**Product**

An uncrewed swing-wing glider that rides up under a weather balloon with a radiosonde, lets go, and flies the instruments home. It comes with a bench stand.

**Who needs it**

- Upper-air research teams, who lose a sonde on most flights.
- We are a start-up. Ten gliders must be with pilot users within four months, and we expect changes after their first flights.

**Volume and cost**

- 50 a year.
- Build cost aim: US$4,000 with stand, including each unit's share of tooling.

**Flight**

- Payload: one radiosonde, 0.1 kg, 76 × 30 × 22 mm, with its probe in the airstream.
- Ceiling 30 km, air at −70 °C, up to 3.5 hours from launch to landing.
- Flying mass at most 3.2 kg.
- Wings fully open within 6 s of the command.
- Pull-out at 3 g.

**Balloon line**

- The launch teams use 1.5 mm braided polyethylene, tied in a loop. It must go on from outside.
- The line jerks at up to 5 g.
- Release on command, with a second, independent way to part from the line.

**When things go wrong**

- If the autopilot stops or the main supply dies, the glider must come down by itself and touch down at no more than 6 m/s.
- This must work from any height, at up to 35 m/s indicated.
- It lands on grass or stubble and flies again.

**Handling**

- With wings stowed, it fits a case 1,350 × 450 × 450 mm inside.
- Batteries and sonde can be reached without taking off the wings.
- On the stand it sits level, nothing but the stand touches the bench, and the underside can be worked on.

**Design reasoning**

**1. What the brief means in newtons**

I estimate a flying mass of 2.74 kg. From that:

- Pull-out: 2.74 × 9.81 × 3 / 2 = 40 N on each wing, taken 224 mm from its pivot.
- Line jerk: 2.74 × 9.81 × 5 = about 135 N.
- Landing at 5 m/s on ground that gives 60 mm: 34 J / 0.06 m = 570 N on average. I take a peak of 900 N on the belly and 200 N on the lower fin.

**2. Hang it by the tail**

Hung level from its balance point, the glider would start with no airspeed. Air at 30 km is about 1/70 as dense as at the ground, so it must fly about eight times as fast for the same lift, and has to dive first anyway. Hung by the tail, it leaves nose down with its wings stowed. The line therefore enters through a slot in the tail cap.

**3. Stow the wings at 75°**

The open span is 2 × (22 + 498) = 1,040 mm. At 60° of sweep the spar tips would still be 542 mm apart, too wide for the case. At 75° they are 302 mm apart, so the 376 mm tailplanes set the width. The body is 1,200 mm long.

**4. Print the shell**

Moulded glass-epoxy would be lighter and tougher. But the shell has 23 different pieces. Even at $1,000 a mould that adds $460 to each of the first 50 gliders, and every change after the pilot flights means a new mould. Tough resin, printed with 1 mm walls, needs no tooling. The fuselage is four bonded lengths, none over 282 mm, so each can be printed standing.

The cost is toughness. Ribs back the belly, and longerons bridge the rear hatch.

**5. One worm for both wings**

Two servos could open the wings separately, but one failure would leave them unequal, and both would have to hold for the whole glide. At 35 m/s, with a drag coefficient of 0.1, a wing needs 750 Pa × 0.032 m² × 0.1 × 0.27 m = about 0.65 N m. The 0.4 N m micro servos used in the tail can't give that.

Instead, one 0.6 N m gear motor turns a worm between two 40-tooth wheels:

- At a cold efficiency of 0.2, each wing gets 0.6 × 40 × 0.2 / 2 = 2.4 N m.
- The lead angle, atan(0.8 / 12) = 3.8°, holds the wings without power.
- 120 rpm / 40 is 18°/s, so 75° takes 4.2 s.
- Each wheel is clamped between hubs by a disc spring and slips at 4 N m, so a knocked wing spares the teeth.

Each pivot has two 10 × 22 × 6 bearings with a 6 mm spacer between them. The wing's 9.0 N m over 12 mm puts 750 N on each, against a static rating of about 1,270 N. Without the spacer it would be 1,500 N.

**6. Wings that can shrink**

The spar is a 7 × 5 mm carbon tube. At the lug's face it sees 40 N × 174 mm / 24.9 mm³ = 280 MPa, against the 600 MPa or more that pultruded carbon bears in compression. A resin panel shrinks about 2 mm along it at −70 °C, so the panel is bonded at the root only and slides on three short lands.

**7. Steer with the tail**

Ailerons would need leads or rods across the moving pivots. Four tail flaps give pitch, yaw and roll, and work with the wings in any position. A flap has about 0.0042 m² and a mean chord of 33 mm. At 35 m/s and a moment coefficient of 0.3 it needs 0.03 N m. Its servo is rated at 0.15 N m and stalls at 0.4.

The servo sits in line with the hinge and drives a 4 mm rod with square ends, so no horn stands in the air. The square's clearance leaves about 1° of play each way.

**8. Two ways off the line**

A servo-driven jaw holds the loop in a forked bracket. Shut, its crank stands at dead centre, so the line puts no torque on the servo. The taut line also bends round a hot-wire cutter. After the losses in its leads it draws about 1.7 A, so it gives 1.7² × 3.6 = 10 W. A 90 s burn takes 7.4 × 1.7 × 90 / 3,600 = 0.31 Wh, which the 3.3 Wh reserve battery can supply.

**9. A parachute that doesn't need the autopilot**

A 1.0 m canopy with a drag coefficient of 2.2 brings 2.74 kg down at √(2 × 26.9 / (1.225 × 2.2 × 0.785)) = 5.0 m/s. Opened whole at 35 m/s it would pull with 1,300 N. It is therefore reefed to a quarter for 4 s, and I allow 400 N for that.

Reefed, it sinks at √4 × 5.0 = 10 m/s, so after a failure in the last 4 × 10 = 40 m or so of a glide to the ground it would touch down too fast. The autopilot must therefore be set to end every glide by opening the parachute 200 m above the highest ground near the landing place. Even from a dive at 35 m/s, I estimate 2 × 35 = 70 m until the canopy pulls, 50 m reefed and 20 m to fill and slow down, 140 m in all. A failure higher up leaves that room, and a later one finds the canopy already out. The price is drift: 40 / 10 + 160 / 5 = 36 s under the canopy, or about 290 m in a wind of 8 m/s. Drop tests must confirm the height before the gliders go to the pilot users.

The front bridle leg is meant to bear the full 1,300 N, in case the reefing fails. Its milled bar is bolted through to frames and longerons, and its eye ends level with the fairing's crown, so this leg pulls on metal and not on resin. The resin frames that hold the bar still need a stress sum at that load.

A timer board runs from either battery and listens to the autopilot. When the pulses stop, it opens the parachute door and, if the glider still hangs on the line, then cuts it. It also cuts after two hours on the line.

**10. Weight forward, cables low**

Both batteries lie in a foam box in the nose, which keeps them warm and brings the balance forward. The autopilot, power board and sonde share a tray behind them.

One 5 mm loom runs under the sweep gears to a tail board, which has a socket for each tail lead. Leads to the tail cap and to the hatches that carry equipment have slack. Silicone hoses of 2 mm bore join the pitot tube and static port to the airspeed sensor.

**11. Stand**

Two printed cradles on slotted aluminium rails hold the body's axis 209 mm above the bench. The lower fin clears the bench by 21 mm, and all three belly hatches lie between the cradles.

**Making, at 50 a year**

- Shell, wings and tail surfaces: printed resin, mostly sanded and painted. The screws of hatches, fairing and caps run in bonded brass inserts.
- Root lugs, sweep base, worm blocks, bridle bar: milled aluminium.
- Shafts, hubs, couplers: turned, then milled or broached. The worm is hardened and its journals ground; the bronze wheels are hobbed.
- Release bracket: laser-cut and bent.
- Servo carriers and parachute tub: printed ASA. Cradles: printed PETG.
- Bought: motor, servos, bearings, spars, batteries, avionics, parachute, line cutter, rails' profile.

**Assembly and service**

1. Bond the inserts and the four fuselage lengths. A key clocks the tail to the wings.
2. Build the sweep unit on the bench. Set both clutch nuts with a bar through the shafts' slots, so that the wings sweep alike.
3. Lower the unit in, tape on the deck cover, and bolt on the bridle bar.
4. Fit the tail servos from the rear, then flaps, fins and the tail cap with its release.
5. Fit tray and sonde through the side hatch and batteries through the nose.
6. Screw on the wings, then the packed parachute bay and the fairing.

Between flights, the nose cap gives access to the batteries, and the side hatch to their strap and plugs and to the sonde. The parachute is repacked after every flight, with a new reefing cutter and new tape over the rear bridle leg.

**Check against the brief**

- Case: met, 1,200 × 376 × about 390 mm stowed, in 1,350 × 450 × 450.
- Flying mass: to be tested, estimated at 2.74 kg.
- Sonde: it has its place on the tray. Its probe stands out of the middle belly hatch, but only 9 × sin 45° = 6 mm off the skin; whether that clears the boundary layer must be worked out, and the probe lengthened if not.
- Wings open within 6 s: 4.2 s at rated motor speed; to be tested cold.
- 3 g pull-out: to be tested. Spar and bearings hold by calculation; the whole wing and its mounting need a load test.
- 3.5 hours at −70 °C: to be tested. I estimate 43 Wh used, of 52 Wh.
- Line: the loop goes in from outside, and there are two ways to part. The 5 g jerk and the cold burn are to be tested.
- Touchdown under the parachute: 5.0 m/s near sea level by calculation, 5.4 m/s at 3.2 kg; in thin air it sinks faster, and passes 6 m/s on ground above about 3,500 m, or 2,000 m at 3.2 kg, which needs a larger canopy. Opening at 35 m/s is to be tested.
- Loss of autopilot or main supply: to be tested. The timer and reserve battery provide for it down to 200 m, where the autopilot is to open the parachute on every flight; by my estimate it needs 140 m to open fully. For a failure early in the climb, the height at which the line parts is still to be calculated.
- Grass or stubble landing: to be tested. I estimate 40 MPa in the belly, against the resin's 45. At 3.2 kg it would be about 55, so the belly ribs must be thickened.
- Stand and access: met, with 21 mm under the lower fin and the hatches clear of wings and cradles.
- Cost: not costed; quotes for all parts have to be added up against the US$4,000. Printed shells without moulds, one sweep motor and bought avionics serve it.
- Ten gliders in four months: served by having no moulds to wait for, but not shown without a schedule of deliveries and tests.

Weak spots:

- Hard ground can crack the shell. If the pilot users can't avoid it, which I have yet to ask, the belly needs a skid.
- With 400 N on the rear bridle leg alone, the resin under its anchor's rear nut is also estimated near its limit; a washer must spread the load there.
- The balance is estimated 19 mm ahead of the neutral point, and only 9 mm without the sonde; it must be measured before the first flight.
- The wing slot stays open to rain, so the deck is covered and the hull drained.

design.py (build123d, millimetres) builds the pieces and their assembly, and ends with product, the parts list, where each made piece names the folder of its shop programs. Its other words: bodies: what moves as one, the first standing still; joins: how the copies of a body hold; joints: a tree, each at 0 in the pose drawn; stops: copies that meet at the end of a range; loops: pins that close a linkage; couples: gears, screws, belts and cables; springs: their two ends; cables: drawn only; order: each copy with the way it comes from, and how far; show: about six seconds of the product at work; along: threaded on before the wire is fixed; yearly: how many are made in a year; spec: the ratings, loads, sizes and flows of such a product; drives: what moves each axis; tools: tool points with their payload. Part 1 of 5:

FILE: design.py
"""Balloon-lifted, swing-wing return glider on its bench stand.

x is the station aft of the nose tip, y runs across, z up from the bench. Shells are built on their stations.
"""

import math
from bisect import bisect
from functools import cache
from itertools import accumulate

from build123d import *


ADD, CUT, KEEP = Mode.ADD, Mode.SUBTRACT, Mode.INTERSECT

# ---------------------------------------------------------------- sizes: body
LENGTH, AXIS_Z = 1200, 209
NOSE_X, NOSE_Z, NOSE_R, NOSE_POWER, NOSE_BORE = 86, 221.5, 46, 0.56, 42.5
TAIL_X, TAIL_R = 1146, 36
WING_Z = 270  # the wings' plane, and the seam under the fairing
WALL = 1.0
PANEL, LEDGE, LEDGE_WIDTH, GAP = 1.9, 3.2, 6, 0.35  # a hatch's rim, the depth and width of the ledge under it, the gap round it
LEDGE_BLEND = 8  # the radius that runs each screw's tab into the ledge
BOND = 0.1  # glue line
FRONT_JOINT, MIDDLE_JOINT, REAR_JOINT, SPIGOT = 356, 630, 874, 8  # the fuselage is bonded from four lengths that fit the printer
MAIN_FRAME, REST_FRAME, TAIL_FRAME = 485, 586, 846
KEEL_RIB, KEEL_DEPTH, BELLY_RIBS, BELLY_DEPTH, RIB_T = (136, 262), 12, (182, 200, 243), 20, 1.6  # a grid of ribs where the belly lands
BOOM_LONGERON, BOOM_DEPTH = (196, 201), 6.5  # heights and depth of the longerons that bridge the rear hatch
TAIL_KEY = 6  # clocks the tail to the wings
DRAIN_D, KEEL_DRAIN = 2, 483
LOW_DRAIN, NOSE_DRAIN = 276, 3  # the lowest places on the ground and under the balloon
GLOVE_BLEND = 42  # how far below its edge the glove runs into the hull
# station, keel, half width, height of the widest line, crown, height of the glove's edge, how far the glove stands out
FOREBODY = [
    (NOSE_X, NOSE_Z - NOSE_R, NOSE_R, NOSE_Z, NOSE_Z + NOSE_R, 256, 0),
    (116, 165.5, 51.5, 221, 279, 265, 6),
    (156, 153, 55, 219, 288, WING_Z, 11),
    (195, 145, 56, 217, 291.5, WING_Z, 16),
    (234, 140.5, 56, 216, 293.5, WING_Z, 21),
    (280, 138.5, 56, 215, 295, WING_Z, 26),
    (330, 141, 55, 215, 295, WING_Z, 33),
    (376, 145, 54, 215, 293.5, WING_Z, 38),
]
HULL = (
    *FOREBODY,
    (418, 150, 53, 214.5, 289, WING_Z, 42),
    (473, 156.5, 51, 214, 279, 266, 41),
    (520, 161, 48.5, 213, 270, 260, 26),
    (560, 164, 46.5, 212.5, 262, 252, 6),
    (600, 167, 44.5, 212, 257, 246, 0),
    (645, 169.5, 41.5, 211, 252.5, 242, 0),
    (700, 171.5, 39, 210.5, 249.5, 239, 0),
    (780, 172.8, 37.2, 210, 247.2, 237, 0),
    (880, AXIS_Z - TAIL_R, TAIL_R, AXIS_Z, AXIS_Z + TAIL_R, 235, 0),
    (TAIL_X, AXIS_Z - TAIL_R, TAIL_R, AXIS_Z, AXIS_Z + TAIL_R, 235, 0),
)
FAIRING_FRONT, FAIRING_END, FAIRING_END_HALF, FAIRING_EDGE = 142, 541, 22, 0.8
FAIRING_JOINT = 365  # the cover over the wings is bonded on here, so that both fit the printer
FAIRING = (*FOREBODY, (418, 150, 53, 214.5, 291.5, WING_Z, 41), (473, 156.5, 51, 214, 287.5, WING_Z, 39), (520, 161, 48.5, 213, 284.5, WING_Z, 29), (FAIRING_END, 163, 47.5, 213, 283, WING_Z, 20))
SLOT_HALF = 7.5
SLOT_NOSE = [(376, 0), (382, 3.2), (388, 5), (397, 6.5), (412, SLOT_HALF)]  # station, half height
DECK_Z = WING_Z - SLOT_HALF

# Skin screws: M2.5 countersunk, in brass inserts. Places are (station, degrees above the widest line).
SINK, PAD_DEPTH, BOSS_D, BOSS_DEPTH, INSERT_L = 0.1, 2.1, 8, 7, 4
NOSE_SCREW_X, TAIL_SCREW_X, CAP_LAP = 80, 1140, 12
CAP_FLAT, CAP_PAD_W, CAP_PAD_DEPTH, CAP_PAD_END = 9.6, 13, 4, 4  # a pad behind each flat ties the tail cap's lug, which the glider hangs from, into the dome
FAIRING_SCREWS = [(196, 59), (242, 57), (296, 55), (346, 54)]
RECEIVER_SCREW_X, POST_X = 100, 448
SIDE_HATCH = dict(outline=[(105, 242), (105, 178), (150, 172), (316, 172), (314, 242)], r=5, screws=[(116, 10), (116, -44), (302, 13), (304, -27)], x=(98, 322), cut=("y", (-90, -8)), sides=(-1,))
FRONT_HATCH = dict(outline=[(377, 130), (481, 138), (473, 180.5), (372, 167)], r=9, screws=[(388, -50), (463, -54)], x=(364, 490), cut=("y", (-90, 90)), sides=(-1, 1))
MIDDLE_HATCH = dict(outline=[(492, -25), (623, -25), (623, 25), (492, 25)], r=7, screws=[(502, -72), (612, -71)], x=(482, 632), cut=("z", (140, 195)), sides=(-1, 1))
REAR_HATCH = dict(outline=[(638, 150), (818, 150), (818, 201), (638, 197.5)], r=9, screws=[(653, -41), (806, -37)], x=(630, 826), cut=("y", (-90, 90)), sides=(-1, 1))
ARMING_SPOT, ARMING_HOLE, ARMING_D, ARMING_PLUG, ARMING_KEY = (328, -15), 12.2, 15, (9, 5), (1.6, 0.7)  # the plug's diameter and depth; its key
ARMING_GRIP, ARMING_WAIST, ARMING_EYE = (13, 7, 10), 8, 2  # the head's diameter, underside and top; the waist under it, with an eye for the safety flag
PLATE_X, PLATE_LOW, FOIL = (597, 642), (239, 234), 0.2

# ---------------------------------------------------------------- sizes: wings
PIVOT_X, PIVOT_Y = 410, 22  # pivot spacing
SWEEP, SWEEP_OPEN, SWEEP_STOWED = 61, 0, 75
WING_ROOT, WING_JOINT, WING_SPAN, WING_TIP_ROUND = 50, 380, 498, 16  # along the spar from the pivot
ROOT_FOIL, TIP_FOIL = (-27, 84, 11.4), (-22, 60, 7.4)  # leading edge ahead of the spar, chord, thickness
CAMBER, TRAILING_EDGE, SKIN, CELL_CHORD = 0.015, 1.0, 0.9, 0.87
ROOT_TRIM = ((WING_ROOT, 33), (130, 54))  # the trailing corner is cut back, so that the stowed wings clear each other
SPAR_D, SPAR_BORE, SPAR_FROM, SPAR_TO = 7, 5, 18, 300
SPAR_SLIDE = 3  # the spar is bonded in the root rib only, with elastic glue: at -70 C the panel shrinks 2 along it
SPAR_LANDS, LAND_L, LAND_D, CHANNEL = (130, 212, 294), 6, 7.5, 8.6  # between two webs, the spar touches only these short lands
LUG_T, LUG_R, LUG_HEEL, CUFF, PIN_C = 9, 14, 24, (-2, 40), 18
LUG_WINDOWS = {9: [(27, 11), (38, 11)], 6.5: [(s, -9) for s in range(18, 46, 9)]}  # lightening holes by diameter
ROOT_RIB, TIP_PINS = 8, (-8, 12)  # the tip is a piece of its own so that the panel fits the printer
VENT_D, ROOT_VENTS, TIP_VENTS = 3, (-19, 27), (-15, 19)  # the cells drain after printing and breathe at altitude

# ---------------------------------------------------------------- sizes: tail (stations, and radii from the body's axis)
FIN_ROOT, FIN_TIP, FIN_TOP = 55, 181, 188
ROOT_LE, ROOT_TE, ROOT_T = 940, 1084, 15
TIP_LE, TIP_TE, TIP_T = 1102, 1172, 6.6
HINGE_X, HINGE_SWEEP, FLAP_RANGE = 1038, 42, 20
FLAP_ROOT_GAP, FLAP_TIP_GAP, COVE_GAP = 1.4, 1.0, 0.45
FLAP_HOLLOW = (83, 171)  # from its rod to its pin
STUB = [(31, 903, 1122, 30), (35, 910, 1111, 25), (40, 918, 1096, 20.4), (47, 929, 1087, 16.8), (FIN_ROOT, ROOT_LE, ROOT_TE, ROOT_T)]  # radius, nose, tail, thickness
FIN_SCREW = (971, 48)
FIN_CAP = [(FIN_TIP + 1, 1103.3, TIP_TE, 6.4), (184, 1106.5, 1165, 5.8), (186.5, 1113, 1148, 4.2), (FIN_TOP, 1121, 1134, 1.6)]
TONGUE_T, TONGUE_W, TONGUE_R = 3.04, 16, (42, 82)
ROD_D, ROD_L, ROD_SQUARE, ROD_SQUARE_L, ROD_LEAD_IN = 4, 50, 3.2, 5.5, 0.7  # its square ends clock the flap to the servo
ROD_PLAY = 0.05  # the rod's squares are this much under the coupler's socket
ROD_FLATS = ROD_SQUARE - ROD_PLAY
BUSH_D, BUSH_L, BUSH_FLANGE = 5.5, 4, (8, 0.75)  # solid and flanged: it has its bore without being pressed in
BUSH_AT, BUSH_BOSS, BUSH_FLOAT = 28, 2.8, 0.15  # its step along the hinge from the servo's ears; glued outside only, it sets with the rod in place
TAIL_SERVO_R, CARRIER_SCREW_X, CARRIER_DROP = 30.6, 1066, 14.8  # where the servo's ears lie; how far it drops to pass the tail's mouth
CARRIER_PEGS, PEG_D, PEG_L = [(x, 13, 27.5) for x in (1010, 1050)], 3, 3.4  # they line the servo up with the hinge
PEG_HOLE, PEG_BOSS, PEG_FLOAT = PEG_D + 2 * BOND, PEG_D + 3.4, 0.5  # the front peg locates; the rear one has this much more room each way along a slot
STATIC_PORT, STATIC_BODY, LEAD_HOLE_X = (1054, 126, 3.6), (6, 7), 996  # station, degrees from the top, diameter; the elbow behind it
POD_X, POD_R, POD_DROOP, CAMERA_D, CAMERA_L, CAMERA_SCREW = 1078, 188.5, 3.5, 11, 22, 11
POD = [(0, 7), (4, 8.4), (16, 10), (34, 8.6), (56, 4.6), (72, 1.6)]  # behind its face, radius
POD_SEAM = (15, 0.4, 0.25)  # behind its face, width, depth
POD_NECK = [(168, 1087, 1120, 4), (172, 1090, 1126, 6), (176, 1092.5, 1132, 7.6), (180, 1093, 1136, 11), (183, 1093, 1136, 14)]  # blends the fin into the pod; as the stub
QUARTERS = (0, 90, 180, 270)

# ---------------------------------------------------------------- sizes: sweep unit
MODULE, TEETH, WORM_D, PRESSURE, BACKLASH = 0.8, 40, 12, 20, 0.06
LEAD = math.pi * MODULE
HELIX = math.degrees(math.atan(MODULE / WORM_D))  # under 5 degrees: the worm holds the wings without power
TOOTH_PHASE = 90 / TEETH  # a quarter pitch from the spar, so that like wheels mesh on both sides of the worm
BASE_TOP, BASE_PLATE, BASE_HALF, BASE_WIDE, BASE_BOSS, BASE_SPINE, BASE_POCKET = 260, 3, 18, 52, 14, 12, (17, 15, 3.5)
BASE_BOLTS, BASE_DOWELS = [(x, y) for x in (-12, 12) for y in (-46, 46)], [(0, -46), (0, 46)]
PIVOT_BEARING, WORM_BEARING = (10, 22, 6, 13.8), (6, 17, 6, 9.4)  # 6900 and angular-contact 706A: bore, outside, width, inner ring
SLIP, PRESS, K5 = 0.02, 0.02, 0.005  # play of a sliding fit; how far a dowel's hole is under its size, and a ground journal over it
RING_PLAY = 0.02  # bearing seats are H7: aluminium closes on a 22 mm ring by this much at -70 C
LIP_D, LIP_T, END_PLAY, RETAINER_T, RETAINER_SCREWS = 19, 1.5, 0.1, 1.52, [(-14, 0), (14, 0)]  # the lip takes the lift, the retainer the wing's weight
SPACER_D, SPACER_BORE, SPACER_L, MAGNET_SEAT = 21.9, 19.5, 6, (4.1, 2)
SHAFT_SPACER = (13, 10.1)  # the nut's force goes through these and the inner rings to the shaft's shoulder, and through no ball
JOURNAL_END = -LIP_T - 2 * PIVOT_BEARING[2] - SPACER_L  # below the base's top
BASE_H = END_PLAY - JOURNAL_END
FLANGE_D, FLANGE_T, FLANGE_Z, PILOT_H, FLANGE_R = 25, 4, 1.5, 7, 9
LUG_SCREWS = [(FLANGE_R * math.cos(a), FLANGE_R * math.sin(a)) for a in map(math.radians, (60, 180, 300))]
# Each wheel is a slip clutch between two keyed hubs: 1370 N on two greased faces of radius 12 pass 4 N m, which the teeth bear.
# The nuts are set last, with the worm in mesh and a 1/8 inch setting bar laid through the slots of both pilots, dowels aft: so the wings sweep alike.
TIMING_SLOT = (3.2, 2.5)  # width and depth; it is cut square to the dowel, in the same set-up
WHEEL_FACE, WHEEL_BORE, HUB_D, HUB_T, HUB_SPIGOT, CLUTCH_TORQUE = 6, 20, 28, 3, 2.9, 4
DISC, DISC_FREE, DISC_TRAVEL, WASHER_T = (20, 10.2, 1.1), 1.55, 0.3, 1.6  # DIN 2093 A 20: outside, bore, thickness
WORM_DROP = SPACER_L + HUB_T + WHEEL_FACE / 2 - JOURNAL_END
CLUTCH_END = -WORM_DROP - WHEEL_FACE / 2 - HUB_T
WASHER_TOP = CLUTCH_END - DISC_FREE + DISC_TRAVEL
SHAFT_SEAT, SHAFT_END, SHAFT_BORE = CLUTCH_END - 0.8, CLUTCH_END - 8, (5, 35)
KEY, KEY_DEPTH, HUB_KEYWAY = (10, 3), 1.8, 1.4  # DIN 6885 A 3 x 3 x 10
WORM_Z = BASE_TOP - WORM_DROP
WORM_HALF, WORM_NECK, WORM_FRONT, WORM_REAR, WORM_FLAT = 11, 8.5, -36.5, 24.5, (2.5, 9)
BLOCK_T, BLOCK_LIP, BLOCK_FOOT = 8, 14, 17
# A laminated shim behind each worm bearing comes 0.6 thick and is peeled until the worm has this end play, which the aluminium nearly closes at -70 C.
WORM_SHIM, WORM_PLAY, WORM_BALL = (16.9, BLOCK_LIP, 0.3), 0.07, 3.2
BLOCK = [(19, -BLOCK_FOOT), (19, 4), (10, 11), (10, WORM_DROP - 1)]  # half of the worm block's outline, about the worm
BLOCK_SCREWS, BLOCK_DOWELS = [(-5.5, 16.5), (5.5, 16.5)], [(-5.5, 24.5), (5.5, 24.5)]
TIE_Y, TIE_L, SENSOR_Y = 15, 20, 14
MOTOR_D, MOTOR_L, MOTOR_PCD, MOTOR_BOSS, MOTOR_SHAFT, MOTOR_PLATE = 22, 62, 17, 12, (4, 12), 3.04
MOTOR_FACE = -BASE_HALF - BLOCK_T - TIE_L - MOTOR_PLATE
COUPLING, COUPLING_SCREWS = (12, -45, -27), (-41, -31)
BUFFER, BUFFER_D, BUFFER_BORE, BUFFER_L = (378.5, 44, 272.5), 9, 2.6, 6  # the forward stops touch one degree past the range
SLEEVE_D, SLEEVE_BORE, SLEEVE_L = 21, 7.8, 10  # the rear stop touches before the wings touch each other

# ---------------------------------------------------------------- sizes: servos, release and parachute bay
SERVO_CASE, SERVO_W, SERVO_DOWN, SERVO_UP, SERVO_COLLAR = (-16.7, 6.1), 12.2, 15.9, 6.8, 10.8  # micro servo 23 x 12, about its output
SERVO_EARS, SERVO_EAR_T, SERVO_HOLES = (-21.5, 10.9), 2.5, (-19.3, 8.7)  # ear screws at 28 mm centres
SPLINE_D, SPLINE_ROOT, SPLINE_TEETH, SPLINE_TOP = 4.8, 4.3, 21, 13.8  # the servo's 21-tooth spline
HORN_L, HORN_Z, PILOT, SERVO_POST = 14, (12.3, 15.3), 1.7, 8.5
COUPLER_D, COUPLER_Z, COUPLER_FLOOR, COUPLER_HEAD = 7, (11.2, 21), 14.8, (3, 1.2)  # the head of its centre screw passes the square socket
SHOULDER_SCREWS = {3: (5, 2, 2, 4), 4: (7, 3, 3, 6)}  # by shoulder: the head's diameter and height, the thread and its length
# The horn's pin runs in a slot of the jaw, and so opens and shuts it. Shut, the horn stands at dead centre, and the line puts no torque on the servo.
RELEASE_SERVO, CRANK, CRANK_PIN, RELEASE_TURN = (1.5, -4, -14.3), 14, (3, 5), 100  # from the middle of the tail cap's base
JAW_ARM, JAW_Z, JAW_T, JAW_FINGER, JAW_BACK, JAW_BORE, JAW_PIN = 26, 3, 2.66, 11.5, 4.5, 4.1, (4, 3)
JAW_PIVOT = (RELEASE_SERVO[0] + JAW_ARM, RELEASE_SERVO[1] + CRANK)
BRACKET_T, BRACKET_FRONT, BRACKET_WEB, BRACKET_END, BRACKET_HALF = 1.52, -2.5, 19, 42.5, 26
BRACKET_SCREWS = [(-22.5, -6.5), (22.5, -6.5)]
LINE_SLOT, LINE_AT, LINE_RIM = (14, 6), (-2, 4), 3  # from here the line's loop is pushed straight past the cutter into the fork
CUTTER, CUTTER_D, CUTTER_L, CUTTER_TAG = (41.5, 2, -5.2), 6.4, 19, 6.2  # between jaw and slot, so that the taut line is bent round it
WINDING_WIRE, WINDING_TURNS, WINDING_PITCH = 0.3, 12, 0.9  # bare nichrome, 3.6 ohm; the line lies on the wire itself
HOLDER_SCREWS, HOLDER_STEP, HOLDER_FLOOR = [(34.5, 15.5), (39.5, 12.5)], 9.5, 4
HOLDER = [(31.5, 18.2), (31.5, 11), (38, -1.5), (45, -1.5), (45, 10), (41.5, 16), (37, 18.2)]
TUB_X, TUB_SLOPE, TUB_HALF, TUB_Z, TUB_WALL = (197, 303), 18, 25, (238, 285), 1.1  # its rear wall leans aft, so that the pack slides out
PACK_PLAY, PACK_TOP = 0.7, TUB_Z[1] - 1.3
TUB_FEET, FOOT_T = [(x, y) for x in (206, 288) for y in (-31, 31)], 2
# The bridle's legs are 480 long to the bar and 460 to the wing rest. The glider hangs 8 degrees nose down, so that belly and lower fin
# touch down together and the tail doesn't slap. The bar's eye is flush with the fairing's crown: the cord bears on metal whichever way it pulls.
EYE_X, EYE_TOP, EYE_D, EYE_BORE, EYE_LIP, EYE_NOTCH, EYE_PIN = 326, 24.8, 16, 8, 3, (3.2, 5), (4, 14)  # heights of the bar are above the wings' plane
BAR_FRONT, BAR_REAR, BAR_UNDER, BAR_TOP, BAR_CROWN, BAR_END, BAR_BRIDGE = -8.5, (10.5, -2), 8, 17.5, 14, 10.5, 39  # its rear face in the middle and at the ends
BRIDLE_X, BRIDLE_Y, BAR_LEG, BAR_LEG_T = (312, 349), 47, 8, 5.5  # through-bolts on two frames; the legs take the tipping
BAR_HALF = BRIDLE_Y + BAR_LEG / 2
BRIDLE_BOLTS = [(x, side * BRIDLE_Y) for x in BRIDLE_X for side in (-1, 1)]
BRIDLE_NUT_Z, NUT_SLOT, NUT_BLOCK, BRIDLE_FRAME = 262, (7.3, 5.2), 7, 3
LONGERON_FRONT, LONGERON_Z, LONGERON_T, KNEE_TOE = 280, 254.5, 3, (55, 239)
LEG_Y, LEG_D, LEG_GROOVE, GROOVE_Y = -6.2, 1.8, 2.6, -12  # the rear leg lies in a groove of the fairing, under a tape that also shuts the eye, and rips out
DOOR_X, DOOR_HALF, DOOR_OPEN, DOOR_T, DOOR_PLAY = (188, 316), 26, 99, 1.8, 0.5
DOOR_PIN, DOOR_TILT, DOOR_PIN_D, DOOR_PIN_L = (250, 22, 287.7), 2, 2, 98  # hinged on its right edge, out of the bridle's way
TUB_LUGS, DOOR_LUGS = (33.7, 39.7), (40, 51)  # along the pin, from its middle
LATCH_SERVO, LATCH_TURN = (258, -33, 267), 90  # it catches the middle of the door's free edge, across from the spring
DOOR_RIB, DOOR_RIB_Z, HOOK_T, HOOK_POST = 1.7, LATCH_SERVO[2] + HORN_Z[1] + 0.5, 2.2, (3.2, 7)  # the hook's post stands this far behind the servo's axis
SPRING_WIRE, SPRING_R, SPRING_TURNS, SPRING_PITCH, SPRING_LEG, SPRING_AT = 1, 2.1, 24.25, 1.1, 14, 12  # 96 N mm shut, 46 open
SPRING_HALF = SPRING_TURNS * SPRING_PITCH / 2

# ---------------------------------------------------------------- sizes: equipment
TOP_OPENING = [(194, -26), (246, -26), (246, -40), (281, -40), (281, -26), (390, -26), (390, 26), (194, 26)]  # wider at the latch servo
SWEEP_OPENING, SWEEP_NECK = (391.5, 440), (383, 30)  # the neck: station and half width
COVER_FRONT, COVER_T, COVER_LAP, COVER_COLLAR = 338, 0.9, 2.5, 265  # the deck cover shuts both openings against the wing slot
COVER_TOP = WING_Z + BOND / 2 + COVER_T
TRAY_X, TRAY_HALF, TRAY_Z, TRAY_T, TRAY_RIBS = (150, 297), 25, 181, 2, (152, 218, 292)
TRAY_SCREWS = [(x, y) for x in TRAY_RIBS[1:] for y in (-20, 20)]
SILL_BRACE, SILL_DEPTH = [(283, 171), (296, 171), (BRIDLE_X[0], 187), (BRIDLE_X[0], 208), (303, 189), (283, 176)], 5  # behind the side hatch's corner, it takes the belly's load up into the bridle's frame
# Batteries and sonde lie as far forward as they go: with the wings open, the glider balances at station 480, ahead of its neutral point at 499.
BATTERY, RESERVE, BOX_X, FOAM = (70, 38, 38), (13, 36, 30), 106.5, 6
BOX_L, BOX_W, BOX_H = BATTERY[0] + RESERVE[0] + 2 * FOAM, BATTERY[1] + 2 * FOAM, BATTERY[2] + FOAM
BOX_PLAY, BOX_CORNER, BOX_NOTCH = 0.2, 5, (12, 12)
SHELF_FRONT, SHELF_Z, SHELF_RIBS, STRAP_X, STRAP_W = 76, NOSE_Z - (BOX_H + FOAM) / 2, (100, 136), 120, 12
STACK_X, STACK_PITCH, STACK_SPACERS, AUTOPILOT, BOARD_T = 255, 30.5, (5, 15), (38, 38, 7), 1.6
STACK_HOLES = [(x * STACK_PITCH / 2, y * STACK_PITCH / 2) for x in (-1, 1) for y in (-1, 1)]
POWER_BOARD, SENSOR_BOARD, TIMER_BOARD, TAIL_BOARD = (64, 60), (52, 58), (46, 36), (60, 38)
SENSOR_HOLES = [(x * (BASE_HALF + BLOCK_T / 2), y * SENSOR_Y) for x in (-1, 1) for y in (-1, 1)]
TIMER_AT, TIMER_HOLES = (216, 46, 214), [(x, y) for x in (-19.5, 19.5) for y in (-14.5, 14.5)]
TAIL_BOARD_AT, TAIL_BOARD_HOLES = (730, 0, 234), [(x, y) for x in (-26.5, 26.5) for y in (-15.5, 15.5)]
SONDE, SONDE_X, MODEM, MODEM_AT = (30, 76, 22), 176, (57, 30, 13), (425, 0, 163)
EAR_L, EAR_T = 7, 2
TRACKER, TRACKER_AT = (36, 24, 12), (792, 0, 230)
GNSS, GNSS_AT, AIRSPEED, AIRSPEED_AT = (22, 22, 8), (351, 17, COVER_TOP), (22, 14, 7), (351, -18, COVER_TOP)
BARB, HOSE_D = (2.4, 6), 4
AIRSPEED_PORTS = {key: ((-AIRSPEED[0] / 2, y, 3.5), (-1, 0, 0)) for key, y in (("pitot", -3.5), ("static", 3.5))}
RECEIVER, LOOM_Z, LOOM_D = (12, 12, 6), 203, 5
# Sockets on the boards: x, y and how far they stand off the board.
POWER_SOCKETS = {"battery": (-26, -3, 10), "heater": (-26.5, 10.5, 6), "timer": (-26.5, 23, 6), "autopilot": (-9, 25.5, 4), "sensor": (11, 25.5, 4), "motor": (26, 23, 7), "tail": (32, 0, 4), "arming": (34, -22, 3)}
TIMER_SOCKETS = {"reserve": (-18.5, 0, 7), "arming": (-10, -13.5, 7), "power": (7, 14, 6), "latch": (-9, 14, 6), "cutter": (19, 0, 6)}
TAIL_SOCKETS = {"loom": (-30, 0, 4), "timer": (-15, -15, 6), "cutter": (25, -5, 6), "camera": (25, 5, 4), **{k: (x, y, 6) for k, (x, y) in enumerate(((16, 13), (6, 13), (-4, -11), (6, -11), (-4, 13)))}}
SENSOR_SOCKET, LOOM_PEGS = (-10, 20, 4), [(4.6, -5.4), (4.6, 5.4)]  # the Micro-Fit socket's pegs, behind its mouth
# Sockets of the bought units.
PILOT_SOCKETS = {"power": (-9, AUTOPILOT[1] / 2, 3.5), "receiver": (-9, -8, AUTOPILOT[2]), "airspeed": (9, -8, AUTOPILOT[2]), "satellites": (9, 8, AUTOPILOT[2]), "modem": (AUTOPILOT[0] / 2, -4.5, 3.5), "sonde": (-4, -AUTOPILOT[1] / 2, 3.5)}
SONDE_SOCKETS, MODEM_SOCKETS = {"data": (6, -18, SONDE[2]), "probe": (6, -30, SONDE[2])}, {"data": (-MODEM[0] / 2, -8, 8), "aerial": (18, -10, MODEM[2])}
GNSS_SOCKET, AIRSPEED_SOCKET, RECEIVER_SOCKET = (-GNSS[0] / 2, 0, 4), (0, AIRSPEED[1] / 2, 3.5), (0, RECEIVER[1] / 2, 2.5)
SERVO_LEAD, ARMING_PINS = (SERVO_CASE[1], 0, -13), [(2.6 * math.cos(a), 2.6 * math.sin(a)) for a in map(math.radians, range(0, 360, 72))]

# ---------------------------------------------------------------- sizes: fittings on the skin
PITOT_X, PITOT_Y, PITOT_Z, PITOT_D, PITOT_WALL, HOSE_LAP = (93, 236), -53, 273.5, 3, 0.5, 8
AERIAL_AT, AERIAL_RAKE, AERIAL_D, AERIAL_L, AERIAL_IN = (552, 0, 262), 22.5, 0.9, 95, 15  # the wire is the pin of an SMA plug
JACK_D, JACK_HEX, JACK_TAIL, JACK_BODY, JACK_L, JACK_IN, COUNTERPOISE = 6.35, 8, 3, 12, 18, 12, 64  # whip and counterpoise are half a wave at 915 MHz
PROBE_AT, PROBE_RAKE, PROBE_D, PROBE_L = (568, 0, 164.5), 45, 4, (5, 9)
REST, REST_AT, REST_HOLES, REST_HEAD, REST_PAD = (35, 20, 5.8), (576.5, 0, 258), [(-10.5, 0), (4.5, 0)], 6.9, 3.5
REST_PIN, REST_PIN_X, REST_SLOT = (3, 8), 13.5, (9, 4)  # the bridle's rear leg is looped round this screw in a slot
REST_BEAM_Z = 244  # above this height the frame under the wing rest is solid
TRACKER_SCREWS, TRACKER_SEAT = (-4, 4), 246.8

# ---------------------------------------------------------------- sizes: stand
CRADLE_T, CRADLE_HALF, CRADLE_FOOT, CRADLE_RIB, SADDLE_RIM, SADDLE_DEPTH, RAIL_RIM = 60, 112, 29, 9, 6, 22, 4
CRADLE_SKIN, CELL_END = 1.2, 11.5  # the ribs are printed hollow, and solid this far from where they meet
PAD_T, HORN_LAND, WINDOW_R = 4, 2, 1
FRONT_CRADLE = dict(x=284, r=48, centre=187.2, top=165, brace=80, socket=1)
REAR_CRADLE = dict(x=867, r=TAIL_R - 0.3, centre=AXIS_Z, top=196.5, brace=92, socket=-1)
HOOK_DROP, HOOK_H, HOOK_OUT, HOOK_L, HOOK_RAMP = 21, 10, 8, 20, 10
KEEL_NOTCH = (22, 18, AXIS_Z - FIN_ROOT + 5)  # length, width and floor of the room for the lower fin's stub
RAIL, RAIL_L, RAIL_X, RAIL_Y, RAIL_Z = 25.4, 609.6, 300.7, 96.3, 16  # 1010 slotted profile, 24 inches
RAIL_SLOT, RAIL_LIP, RAIL_ROOM, RAIL_CORE, RAIL_BORE = 6.5, 2.2, 14.8, 9, 5.2
RAIL_SCREW_IN = 8


# ================================================================ modelling aids
def turned(angle, radius=1.0):
    return radius * math.cos(math.radians(angle)), radius * math.sin(math.radians(angle))


def mix(a, b, share):
    return [u + (v - u) * share for u, v in zip(a, b)]


def facing(at, normal, x=None):
    """A place whose z axis is the normal."""
    return Location(Plane(at, x_dir=x, z_dir=normal))


def under(place, depth):
    return place * Pos(0, 0, -depth)


def on(place, points, z=0.0):
    return [place * Pos(x, y, z) for x, y in points]


def rounds(places, d, top, bottom, mode=ADD):
    """A boss, or with CUT a hole, on the z axis of each place."""
    with Locations(*[(p if isinstance(p, Location) else Pos(*p)) * Pos(0, 0, (top + bottom) / 2) for p in places]):
        Cylinder(d / 2, abs(top - bottom), mode=mode)


def oblongs(places, d, stretch, top, bottom, mode=ADD):
    """As rounds, but drawn out by that much each way along x."""
    with BuildSketch(mode=Mode.PRIVATE) as outline:
        SlotCenterToCenter(2 * stretch, d)
    with Locations(*places):
        add(prism(outline.sketch, "z", (bottom, top)), mode=mode)


def block(x, y, z, mode=ADD):
    with Locations((sum(x) / 2, sum(y) / 2, sum(z) / 2)):
        Box(abs(x[1] - x[0]), abs(y[1] - y[0]), abs(z[1] - z[0]), mode=mode)


def shape(points, r=0.0, inset=0.0):
    """A flat outline with rounded corners."""
    area = sum(a[0] * b[1] - b[0] * a[1] for a, b in zip(points, [*points[1:], points[0]]))
    with BuildSketch() as sketch:
        Polygon(*(points if area > 0 else points[::-1]), align=None)
        if inset:
            offset(amount=-inset, kind=Kind.INTERSECTION)
        if r:
            fillet(sketch.vertices(), max(r - inset, 1))
    return sketch.sketch


def oval(u, v, half_u, half_v=None):
    """A flat circle or ellipse about (u, v)."""
    with BuildSketch() as sketch:
        with Locations((u, v)):
            Ellipse(half_u, half_v) if half_v else Circle(half_u)
    return sketch.sketch


def prism(sketch, axis, span):
    """The sketch drawn out along an axis; it lies in y z for "x", in x z for "y", in x y for "z"."""
    plane = {"x": Plane.YZ.offset(span[0]), "y": Plane.XZ.offset(-span[0]), "z": Plane.XY.offset(span[0])}[axis]
    way = Vector(*[span[1] - span[0] if a == axis else 0 for a in "xyz"])
    return [Solid.extrude(plane * face, way) for face in sketch.faces()]


def lathe_shape(profile):
    """A solid turned about z from (radius, z) corners."""
    with BuildPart() as part:
        revolve(Plane.XZ * shape(profile).face(), Axis.Z)
    return part.part


def countersinks(places, depth=PAD_DEPTH + 0.8, d=2.5):
    """Seats for ISO 10642 heads, just under the skin."""
    head = 1.12 * d
    tool = lathe_shape([(0, 1.5), (head + SINK + 0.7, 1.5), (head + SINK + 0.7, 0.7), (d / 2 + 0.2, d / 2 + 0.2 - head - SINK), (d / 2 + 0.2, -depth), (0, -depth)])
    with Locations(*places):
        add(tool, mode=CUT)


def insert_holes(places, d=2.5, length=INSERT_L, play=BOND):
    """Holes for brass inserts, with room for the screw's tip. They are bonded into resin, and heat-set without play into ASA."""
    rounds(places, d + 1 + play, 0.6, -length - 1.5, CUT)


PITCH = {2: 0.4, 2.5: 0.45, 3: 0.5, 4: 0.7, 8: 1.25}


def tapped(places, d, depth):
    """Blind threads, drilled three pitches deeper."""
    rounds(places, d, 0, -depth, CUT)
    rounds(places, d - PITCH[d], 0, -depth - 3 * PITCH[d], CUT)


def seats(places):
    """Where the inserts of skin screws start."""
    return [under(p, PAD_DEPTH + SINK) for p in places]


def mirrored(half):
    return [*half, *[(-u, v) for u, v in half[::-1]]]


def both_sides(half):
    return [*half, *[(x, -y) for x, y in half[::-1]]]


# ================================================================ the skin
def row_at(x, rows):
    """The section's sizes at any station, on curves that pass through the rows without overshoot."""
    k = min(max(bisect([r[0] for r in rows], x) - 1, 0), len(rows) - 2)
    rate = lambda i: [(v - u) / (rows[i + 1][0] - rows[i][0]) for u, v in zip(rows[i], rows[i + 1])]
    slope = lambda i: [2 * p * q / (p + q) if p * q > 0 else 0 for p, q in zip(rate(max(i - 1, 0)), rate(min(i, len(rows) - 2)))]
    h = rows[k + 1][0] - rows[k][0]
    t = (x - rows[k][0]) / h
    return [(1 + 2 * t) * (1 - t) ** 2 * a + t * (1 - t) ** 2 * h * p + t * t * (3 - 2 * t) * b + t * t * (t - 1) * h * q for a, b, p, q in zip(rows[k], rows[k + 1], slope(k), slope(k + 1))]


def on_section(row, angle):
    """(y, z) on the hull's ellipse, widened by the glove."""
    _, keel, half, mid, crown, edge, glove = row
    c, s = turned(angle)
    z = mid + s * (crown - mid if s > 0 else mid - keel)
    u = (z - edge) / (crown - edge) if z > edge else min((edge - z) / GLOVE_BLEND, 1)
    swell = math.sqrt(max(1 - u * u, 0)) if z > edge else (1 - u * u) ** 2 / (1 + 5 * u * u)
    return half * c + math.copysign(glove * swell, c), z


def skin_point(x, angle, rows):
    """A point of the right-hand skin, and its outward normal."""
    at = lambda dx, da: Vector(x + dx, *on_section(row_at(x + dx, rows), angle + da))
    return at(0, 0), (at(0, 0.5) - at(0, -0.5)).cross(at(0.5, 0) - at(-0.5, 0)).normalized()


def spot(x, angle, side=-1, rows=HULL):
    """A place on the skin, facing out; side -1 is the left."""
    at, normal = skin_point(x, angle, rows)
    return facing((at.X, side * at.Y, at.Z), (normal.X, side * normal.Y, normal.Z))


@cache
def section_points(x, rows):
    """Points round the right half of a section, closer together at the glove's edge."""
    row, angles = row_at(x, rows), [k - 90 for k in range(181)]
    line = [on_section(row, a) for a in angles]
    run = [0, *accumulate(map(math.dist, line, line[1:]))]
    k = bisect([z for _, z in line], row[5])
    edge = (run[k - 1] + (run[k] - run[k - 1]) * (row[5] - line[k - 1][1]) / (line[k][1] - line[k - 1][1])) / run[-1]
    points = []
    for i in range(-14, 8):
        share, reach = i / (14 if i < 0 else 7), edge if i < 0 else 1 - edge
        s = (edge + 0.024 * i + (reach - 0.024 * (14 if i < 0 else 7)) * share**3) * run[-1]
        k = min(max(bisect(run, s), 1), 180)
        points.append(skin_point(x, angles[k - 1] + (s - run[k - 1]) / (run[k] - run[k - 1]), rows))
    return points


def hull_section(x, depth, rows=HULL):
    """The outline at a station, that deep under the outer skin."""
    points, halves = [p - Vector(0, n.Y, n.Z) * (depth / (1 - n.X**2)) for p, n in section_points(x, rows)], []
    for side in (1, -1):
        half = [Vector(p.X, side * p.Y * (0 < i < len(points) - 1), p.Z) for i, p in enumerate(points)]
        ends = [Vector(0, 1.5 * half[1].Y - 0.3 * half[2].Y, 0) * 1.13, Vector(0, 0.3 * half[-3].Y - 1.5 * half[-2].Y, 0) * 1.13]
        halves.append(Edge.make_spline(half, ends, parameters=list(range(len(half))), scale=False))
    return Wire(halves)


@cache
def skin(x0, x1, depth=0.0, rows=HULL):
    """The solid body between two stations, that deep under the outer skin; its sections stand closer at the ends."""
    count = max(round((x1 - x0) / 12), 3)
    return Solid.make_loft([hull_section(x0 + (x1 - x0) * turned(90 * k / count)[1] ** 2, depth, rows) for k in range(count + 1)])


def foil_half(u):
    """Half thickness of a four-digit aerofoil at a share of its chord, as a share of its thickness."""
    return 5 * (0.2969 * math.sqrt(u) - 0.126 * u - 0.3516 * u**2 + 0.2843 * u**3 - 0.1036 * u**4)


def foil(plane, nose, chord, thick, camber=0.0, edge=TRAILING_EDGE):
    """An aerofoil with a blunt trailing edge, along the plane's x."""
    shares = [(k / 8) ** 2 for k in range(9)]
    point = lambda u, side: plane.from_local_coords((nose + u * chord, side * (foil_half(u) * thick + u * edge / 2) + camber * chord * (4 * u * (1 - u) - 0.85)))
    points = [point(u, -1) for u in shares[:0:-1]] + [point(u, 1) for u in shares]
    return Wire([Edge.make_spline(points, parameters=list(range(len(points)))), Edge.make_line(points[-1], points[0])])


def foil_cell(plane, nose, chord, thick, start, end, camber=0.0):
    """The room inside an aerofoil's skin between two distances along the plane's x."""
    def point(x, side):
        u = (x - nose) / chord
        return plane.from_local_coords((x, side * (foil_half(u) * thick + u * TRAILING_EDGE / 2 - SKIN - 0.03) + camber * chord * (4 * u * (1 - u) - 0.85)))

    low, high = [[point(start + (end - start) * k / 5, side) for k in range(6)] for side in (-1, 1)]
    curve = lambda points: Edge.make_spline(points, parameters=list(range(6)))
    return Wire([curve(low), Edge.make_line(low[-1], high[-1]), curve(high[::-1]), Edge.make_line(high[0], low[0])])


def nose_radius(x):
    return NOSE_R * (x / NOSE_X) ** NOSE_POWER


def wing_foil(s):
    return mix(ROOT_FOIL, TIP_FOIL, (s - WING_ROOT) / (WING_SPAN - WING_ROOT))


def fin_foil(r):
    nose, tail, thick = mix((ROOT_LE, ROOT_TE, ROOT_T), (TIP_LE, TIP_TE, TIP_T), (r - FIN_ROOT) / (FIN_TIP - FIN_ROOT))
    return nose, tail - nose, thick


def hinge_x(r, root=HINGE_X):
    return root + (r - FIN_ROOT) * math.tan(math.radians(HINGE_SWEEP))


def flap_radius(r):
    """Half the fin's thickness on the hinge line."""
    nose, chord, thick = fin_foil(r)
    u = (hinge_x(r) - nose) / chord
    return foil_half(u) * thick + u * TRAILING_EDGE / 2


# ================================================================ places
SWEPT_COS, SWEPT_SIN = turned(HINGE_SWEEP)
TAIL_AXIS, NOSE_AXIS, TAIL_BASE = Pos(0, 0, AXIS_Z), Pos(0, 0, NOSE_Z), Pos(TAIL_X, 0, AXIS_Z)
TAILS = [TAIL_AXIS * Rot(q, 0, 0) for q in QUARTERS]  # upper, left, lower, right
TAIL_SERVO = facing((hinge_x(TAIL_SERVO_R), 0, TAIL_SERVO_R), (SWEPT_SIN, 0, SWEPT_COS), (-SWEPT_COS, 0, SWEPT_SIN))  # its z is the hinge line
along_hinge = lambda r: (r - TAIL_SERVO_R) / SWEPT_COS
ROD_START, HINGE_PIN = COUPLER_FLOOR + COUPLER_HEAD[1] + 0.3, along_hinge(FIN_TIP) - 8
STATIC_SPOT = Rot(STATIC_PORT[1], 0, 0) * Pos(STATIC_PORT[0], 0, TAIL_R)
STATIC_BARB = under(STATIC_SPOT, STATIC_BODY[1] - 2) * facing((-STATIC_BODY[0] / 2, 0, 0), (-1, 0, 0))
FIN_SPOT = facing((FIN_SCREW[0], -8, FIN_SCREW[1]), (0, -1, 0))
CARRIER_SPOT = Rot(-45, 0, 0) * Pos(CARRIER_SCREW_X, 0, TAIL_R)
POD_AXIS = Pos(POD_X, 0, POD_R) * Rot(0, 90 + POD_DROOP, 0)
CAMERA_SPOT = POD_AXIS * facing((0, -CAMERA_D / 2, CAMERA_SCREW), (0, -1, 0))
NOSE_SLOPE = (NOSE_R - nose_radius(NOSE_X - CAP_LAP)) / CAP_LAP  # the cap is a cone where it laps its frame
NOSE_SPOTS = [Rot(q, 0, 0) * facing((NOSE_SCREW_X, 0, NOSE_R - NOSE_SLOPE * (NOSE_X - NOSE_SCREW_X)), (-NOSE_SLOPE, 0, 1)) for q in QUARTERS]
CAP_SPOTS = [facing((TAIL_SCREW_X - TAIL_X, side * TAIL_R, 0), (0, side, 0)) for side in (-1, 1)]
FAIRING_SPOTS = [*[spot(x, a, side, FAIRING) for x, a in FAIRING_SCREWS for side in (-1, 1)], spot(FAIRING_FRONT + 9, 90, 0, FAIRING)]
POST_SPOT = Pos(POST_X, 0, row_at(POST_X, FAIRING)[4])
hatch_spots = lambda hatch: [spot(x, a, side) for x, a in hatch["screws"] for side in hatch["sides"]]
RECEIVER_SPOT = facing(*skin_point(RECEIVER_SCREW_X, 90, HULL), (0, -1, 0))
RECEIVER_AT = under(RECEIVER_SPOT, PAD_DEPTH + RECEIVER[2])
ARMING_FACE = spot(*ARMING_SPOT).z_axis
ARMING = under(facing(ARMING_FACE.position, ARMING_FACE.direction, ARMING_FACE.direction.cross(Vector(0, 0, -1))), 1.5)  # the plug's eye lies level
AERIAL = Pos(*AERIAL_AT) * Rot(0, 90 - AERIAL_RAKE, 0)
JACK = under(AERIAL, JACK_IN)
REST_SIDE = facing((REST_PIN_X, REST_PIN[1] - REST[1] / 2, REST[2] / 2), (0, -1, 0))  # the foot of the screw's shoulder
PROBE = Pos(*PROBE_AT) * Rot(0, 180 - PROBE_RAKE, 0)
PITOT = Pos(PITOT_X[0], PITOT_Y, PITOT_Z) * Rot(0, 90, 0)
BUFFERS = [facing((BUFFER[0], side * BUFFER[1], BUFFER[2]), (0, side, 0)) for side in (-1, 1)]

BASE = Pos(PIVOT_X, 0, BASE_TOP)
RETAINER = under(BASE, BASE_H + RETAINER_T)
PIVOTS = [Pos(PIVOT_X, side * PIVOT_Y, BASE_TOP) * Rot(0, 0, side * (90 - SWEEP)) for side in (-1, 1)]  # left, right; x runs along the spar
WINGS = [p * Pos(0, 0, WING_Z - BASE_TOP) for p in PIVOTS]
HANDED = [WINGS[0], WINGS[1] * Rot(180, 0, 0)]  # pieces that are turned over for the right wing
WORM_AXIS = facing((PIVOT_X, 0, WORM_Z), (1, 0, 0), (0, 1, 0))
ROTOR = WORM_AXIS * Rot(0, 0, -TEETH * (90 - SWEEP + TOOTH_PHASE - 270) % 360)  # the worm's groove meets the wheels' teeth
BLOCKS = [WORM_AXIS * Rot(0, turn, 0) * Pos(0, 0, BASE_HALF) for turn in (180, 0)]  # front, rear; z points away from the wheels
MOTOR = WORM_AXIS * Pos(0, 0, MOTOR_FACE)
MOTOR_HOLES = [turned(45 + q, MOTOR_PCD / 2) for q in QUARTERS]
SENSOR = Pos(PIVOT_X, 0, WORM_Z - BLOCK_FOOT - BOARD_T)

RELEASE = Pos(*RELEASE_SERVO) * Rot(0, 0, -90)
LATCH = Pos(*LATCH_SERVO) * Rot(0, 0, 180)
SERVOS = [*[t * TAIL_SERVO for t in TAILS], TAIL_BASE * RELEASE, LATCH]
HORNS = [SERVOS[4] * Rot(0, 0, 180), LATCH * Rot(0, 0, -90)]
CRANK_AT = HORNS[0] * Pos(CRANK, 0, HORN_Z[1])
BRACKET_TOP = JAW_Z - 0.1
BRACKET_SEATS = [facing((BRACKET_WEB + BRACKET_T, y, z), (-1, 0, 0)) for y, z in BRACKET_SCREWS]
HOLDER_TOP = BRACKET_TOP - BRACKET_T
CUTTER_TAGS = [Rot(0, 0, turn) * Pos(CUTTER_TAG, 0, z) for turn, z in ((45, 3), (90, CUTTER_L - 3))]
DOOR_AXIS = Pos(*DOOR_PIN) * Rot(0, -DOOR_TILT, 0) * facing((0, 0, 0), (-1, 0, 0), (0, 1, 0))  # its x points to the right, its y down
SPRING = DOOR_AXIS * Pos(0, 0, SPRING_AT)
BRIDLE = Pos(EYE_X, 0, WING_Z)
EYE_SEAT = facing((BAR_FRONT + EYE_PIN[1], 0, (BAR_UNDER + BAR_TOP) / 2 + 1), (-1, 0, 0))  # the foot of the screw's shoulder
TRAY_TOP = TRAY_Z + TRAY_T
BATTERY_AT = Pos(BOX_X - RESERVE[0] / 2, 0, SHELF_Z + FOAM)
RESERVE_AT = Pos(BOX_X + BATTERY[0] / 2, 0, SHELF_Z + FOAM)  # behind the main pack, which keeps it warm
JUNCTION = facing(TAIL_BOARD_AT, (0, 0, -1), (1, 0, 0))  # the tail board faces the rear hatch
SONDE_AT, TIMER = Pos(SONDE_X, 0, TRAY_TOP), facing(TIMER_AT, (0, -1, 0), (1, 0, 0))  # the timer faces the side hatch
POWER = Pos(STACK_X, 0, TRAY_TOP + STACK_SPACERS[0])
PILOT_Z = TRAY_TOP + sum(STACK_SPACERS) + BOARD_T
ear_holes = lambda size: [(side * (size[0] + EAR_L) / 2, 0) for side in (-1, 1)]
RAILS = [Pos(RAIL_X, side * RAIL_Y, RAIL_Z) for side in (-1, 1)]
rail_screw_x = lambda cradle: CRADLE_T / 2 + cradle["socket"] * (CRADLE_T / 2 - RAIL_SCREW_IN)
RAIL_FACES = [facing((c["x"] + rail_screw_x(c), side * RAIL_Y, RAIL_Z), (0, side, 0), (1, 0, 0)) for c in (FRONT_CRADLE, REAR_CRADLE) for side in (-1, 1)]


# ================================================================ fuselage, hatches and caps
def hatch_prism(hatch, inset, lugs=0.0):
    """The hatch's outline drawn through the skin; lugs keeps a tab of that radius from each screw to the nearest rim."""
    rim = shape(hatch["outline"], hatch["r"]).wire()
    with BuildSketch() as outline:
        add(shape(hatch["outline"], hatch["r"], inset))
        for u, v in {(round(p.position.X, 1), round(p.position.Y if hatch["cut"][0] == "z" else p.position.Z, 1)) for p in hatch_spots(hatch) if lugs}:
            SlotCenterPoint(rim.closest_points((u, v, 0))[0], (u, v), 2 * lugs, mode=CUT)
        if lugs:  # rounds every corner, and fills the narrow places beside the tabs
            offset(amount=-LEDGE_BLEND)
            offset(amount=LEDGE_BLEND)
    return prism(outline.sketch, *hatch["cut"])[0]


def hatch_ledge(hatch):
    """Taken from the room: the ledge under a hatch, and its bosses."""
    add(hatch_prism(hatch, -2.5) - skin(*hatch["x"], LEDGE), mode=CUT)
    rounds(hatch_spots(hatch), BOSS_D, -PANEL - 0.6, -BOSS_DEPTH, CUT)


def hatch_opening(hatch):
    """Cut from the shell: the recess, the window and the inserts' holes."""
    add(hatch_prism(hatch, -GAP) - skin(*hatch["x"], PANEL + 0.03), mode=CUT)
    add(hatch_prism(hatch, LEDGE_WIDTH, 6.5) - skin(*hatch["x"], LEDGE + 0.4), mode=CUT)
    insert_holes(seats(hatch_spots(hatch)))

def ring_frame(x, thick, bar=False, web=7, low=100):
    """Taken from the room: a frame across the hull, from that height up; the loom is laced to its bar."""
    _, keel, half, mid, crown, *_ = row_at(x, HULL)
    top = min(crown, DECK_Z)
    with BuildSketch() as frame:
        with Locations((0, low)):
            Rectangle(200, 200, align=(Align.CENTER, Align.MIN))
        with Locations((0, (keel + top) / 2)):
            Ellipse(half - web, (top - keel) / 2 - web, mode=CUT)
        if bar:
            with Locations((0, LOOM_Z - LOOM_D / 2 - 0.2)):
                Rectangle(200, 4, align=(Align.CENTER, Align.MAX))
    add(prism(frame.sketch, "x", (x, x + thick)), mode=CUT)


def drain(x):
    rounds([(x, 0, row_at(x, HULL)[1])], DRAIN_D, LEDGE + 1, -1, CUT)


def wing_slot(grow=0.0):
    """The slot that the wings swing in, pointed in front like their section."""
    with BuildSketch() as slot:
        with BuildLine():
            for side in (1, -1):
                nose = Spline(*[(x - 2 * grow * (h < SLOT_HALF), WING_Z + side * (h + grow * (h > 0))) for x, h in SLOT_NOSE], tangents=((1, side * 0.75), (1, 0)), tangent_scalars=(0.8, 1))
                Polyline(nose @ 1, (640, WING_Z + side * (SLOT_HALF + grow)), (640, WING_Z))
        make_face()
    return prism(slot.sketch, "y", (-100, 100))


def spigot(x, heights):
    """The lip on the front of a length of fuselage, which is bonded into the one ahead."""
    with BuildPart() as lip:
        extrude(Face(hull_section(x, WALL + BOND), [hull_section(x, 2 * WALL + BOND)]), SPIGOT, dir=(-1, 0, 0))
        block((x - 2 * SPIGOT, x + SPIGOT), (-100, 100), heights, KEEP)
    return lip.part


def under_fairing(depth=0.0):
    """Takes away what lies above the fairing's seam, and a layer of that depth under it."""
    block((FAIRING_FRONT - depth, REAR_JOINT), (-100, 100), (WING_Z - depth, 320), CUT)


def make_forward_fuselage():
    with BuildPart() as room:
        add(skin(NOSE_X + 7, FRONT_JOINT + 1, WALL))
        under_fairing(WALL)
        hatch_ledge(SIDE_HATCH)
        add(prism(shape(SILL_BRACE), *SIDE_HATCH["cut"])[0] - skin(*SIDE_HATCH["x"], SILL_DEPTH), mode=CUT)
        for x, top in [*[(x, SHELF_Z - 1) for x in SHELF_RIBS], *[(x, TRAY_Z) for x in TRAY_RIBS]]:  # floor frames
            height = (top - row_at(x, HULL)[1]) / 2
            windows = [oval(side * 0.9 * height, top - 0.75 * height, 0.42 * height) for side in (-1, 1)] if KEEL_RIB[0] < x < KEEL_RIB[1] else [oval(0, top - height, 1.4 * height, height - 5)]
            add(prism(shape(mirrored([(70, 130), (70, top)])) - windows, "x", (x - RIB_T / 2, x + RIB_T / 2)), mode=CUT)
        for x in BELLY_RIBS:
            block((x - RIB_T / 2, x + RIB_T / 2), (-70, 70), (130, row_at(x, HULL)[1] + BELLY_DEPTH), CUT)
        crest = [(KEEL_RIB[0], 5), *[(x, KEEL_DEPTH) for x in sorted([*TRAY_RIBS[:2], *BELLY_RIBS])], (KEEL_RIB[1], 0)]
        add(prism(shape([(KEEL_RIB[1], 130), (KEEL_RIB[0], 130), *[(x, row_at(x, HULL)[1] + depth) for x, depth in crest]]), "y", (-RIB_T / 2, RIB_T / 2)), mode=CUT)
        ring_frame(BRIDLE_X[0] - BRIDLE_FRAME / 2, BRIDLE_FRAME)  # takes the parachute's pull round the hull
        for x, y in BRIDLE_BOLTS:
            block((x - NUT_BLOCK, x + NUT_BLOCK), (y - NUT_BLOCK, y + NUT_BLOCK), (LONGERON_Z, WING_Z), CUT)
            block((x - NUT_BLOCK, x + NUT_BLOCK), (y, 2 * y), (LONGERON_Z, LONGERON_Z + LONGERON_T), CUT)  # a shelf from the nut's block to the skin
        for side in (-1, 1):  # a longeron under each leg of the bar runs out into the deck in front, and into the next frame behind
            web = [(LONGERON_FRONT, WING_Z), (BRIDLE_X[0] - NUT_BLOCK, LONGERON_Z), (FRONT_JOINT + 2, LONGERON_Z), (FRONT_JOINT + 2, WING_Z)]
            add(prism(shape(web), "y", (side * (BRIDLE_Y + NUT_BLOCK - LONGERON_T), side * (BRIDLE_Y + NUT_BLOCK))), mode=CUT)
            knee = [(BRIDLE_Y - NUT_BLOCK, WING_Z), (BRIDLE_Y - NUT_BLOCK, LONGERON_Z), KNEE_TOE, (90, KNEE_TOE[1]), (90, WING_Z)]  # ties the rear block to the skin
            add(prism(shape([(side * y, z) for y, z in knee]), "x", (BRIDLE_X[1] - BRIDLE_FRAME / 2, BRIDLE_X[1] + BRIDLE_FRAME / 2)), mode=CUT)
        rounds(on(TIMER, TIMER_HOLES), 5.5, 0, -20, CUT)
        rounds([(x, y, TRAY_Z) for x, y in TRAY_SCREWS], BOSS_D, 0, -BOSS_DEPTH, CUT)
        rounds([(x, y, WING_Z) for x, y in TUB_FEET], BOSS_D, 0, -BOSS_DEPTH + 1, CUT)
        rounds([ARMING], ARMING_D + 6, 0.7, -2.5, CUT)
        rounds([RECEIVER_SPOT], 9, -0.6, -PAD_DEPTH, CUT)
    with BuildPart() as posts:  # for the fairing's screws
        rounds(FAIRING_SPOTS, BOSS_D, -PAD_DEPTH - 0.02, -24)
        block((FAIRING_FRONT, FRONT_JOINT), (-100, 100), (WING_Z - 0.6, 320), KEEP)
    with BuildPart() as shell:
        add(skin(NOSE_X, FRONT_JOINT))
        under_fairing()
        add(room.part, mode=CUT)
        rounds([NOSE_AXIS * Rot(0, 90, 0)], 2 * NOSE_BORE, NOSE_X + 8, NOSE_X - 1, CUT)  # seat of the nose frame
        hatch_opening(SIDE_HATCH)
        add(prism(shape(TOP_OPENING, 2), "z", (WORM_Z, WING_Z + 1)), mode=CUT)
        add(posts.part)
        for x, y in BRIDLE_BOLTS:  # each nut slides into a slot that keeps it from turning
            add(prism(shape([(x + u, y + math.copysign(1, y) * v) for u, v in mirrored([(NUT_SLOT[0] / 2, -3 * NUT_BLOCK - 1), (NUT_SLOT[0] / 2, 2.2), (0.4, 4.3)])]), "z", (BRIDLE_NUT_Z - NUT_SLOT[1], BRIDLE_NUT_Z)), mode=CUT)
        rounds(on(Pos(0, 0, WING_Z), BRIDLE_BOLTS), 4.3, 1, LONGERON_Z + 0.7 - WING_Z, CUT)
        drain(LOW_DRAIN)
        box_end = BOX_X + BOX_L / 2
        add(prism(shape([(SHELF_FRONT, SHELF_Z), (SHELF_FRONT, SHELF_Z - TRAY_T), (box_end + 2, SHELF_Z - TRAY_T), (box_end + 2, SHELF_Z + FOAM), (box_end, SHELF_Z + FOAM), (box_end, SHELF_Z)]), "y", (-BOX_W / 2, BOX_W / 2)))  # the battery box slides on through the nose
        insert_holes([*seats(FAIRING_SPOTS), *[Pos(x, y, TRAY_Z) for x, y in TRAY_SCREWS], *[Pos(x, y, WING_Z) for x, y in TUB_FEET]])
        rounds(on(TIMER, TIMER_HOLES), PILOT, 0, -5.8, CUT)
        countersinks([RECEIVER_SPOT])
        rounds([ARMING], ARMING_D + 0.6, 3, 0, CUT)
        rounds([ARMING], ARMING_HOLE, 1, -4, CUT)
    return shell.part
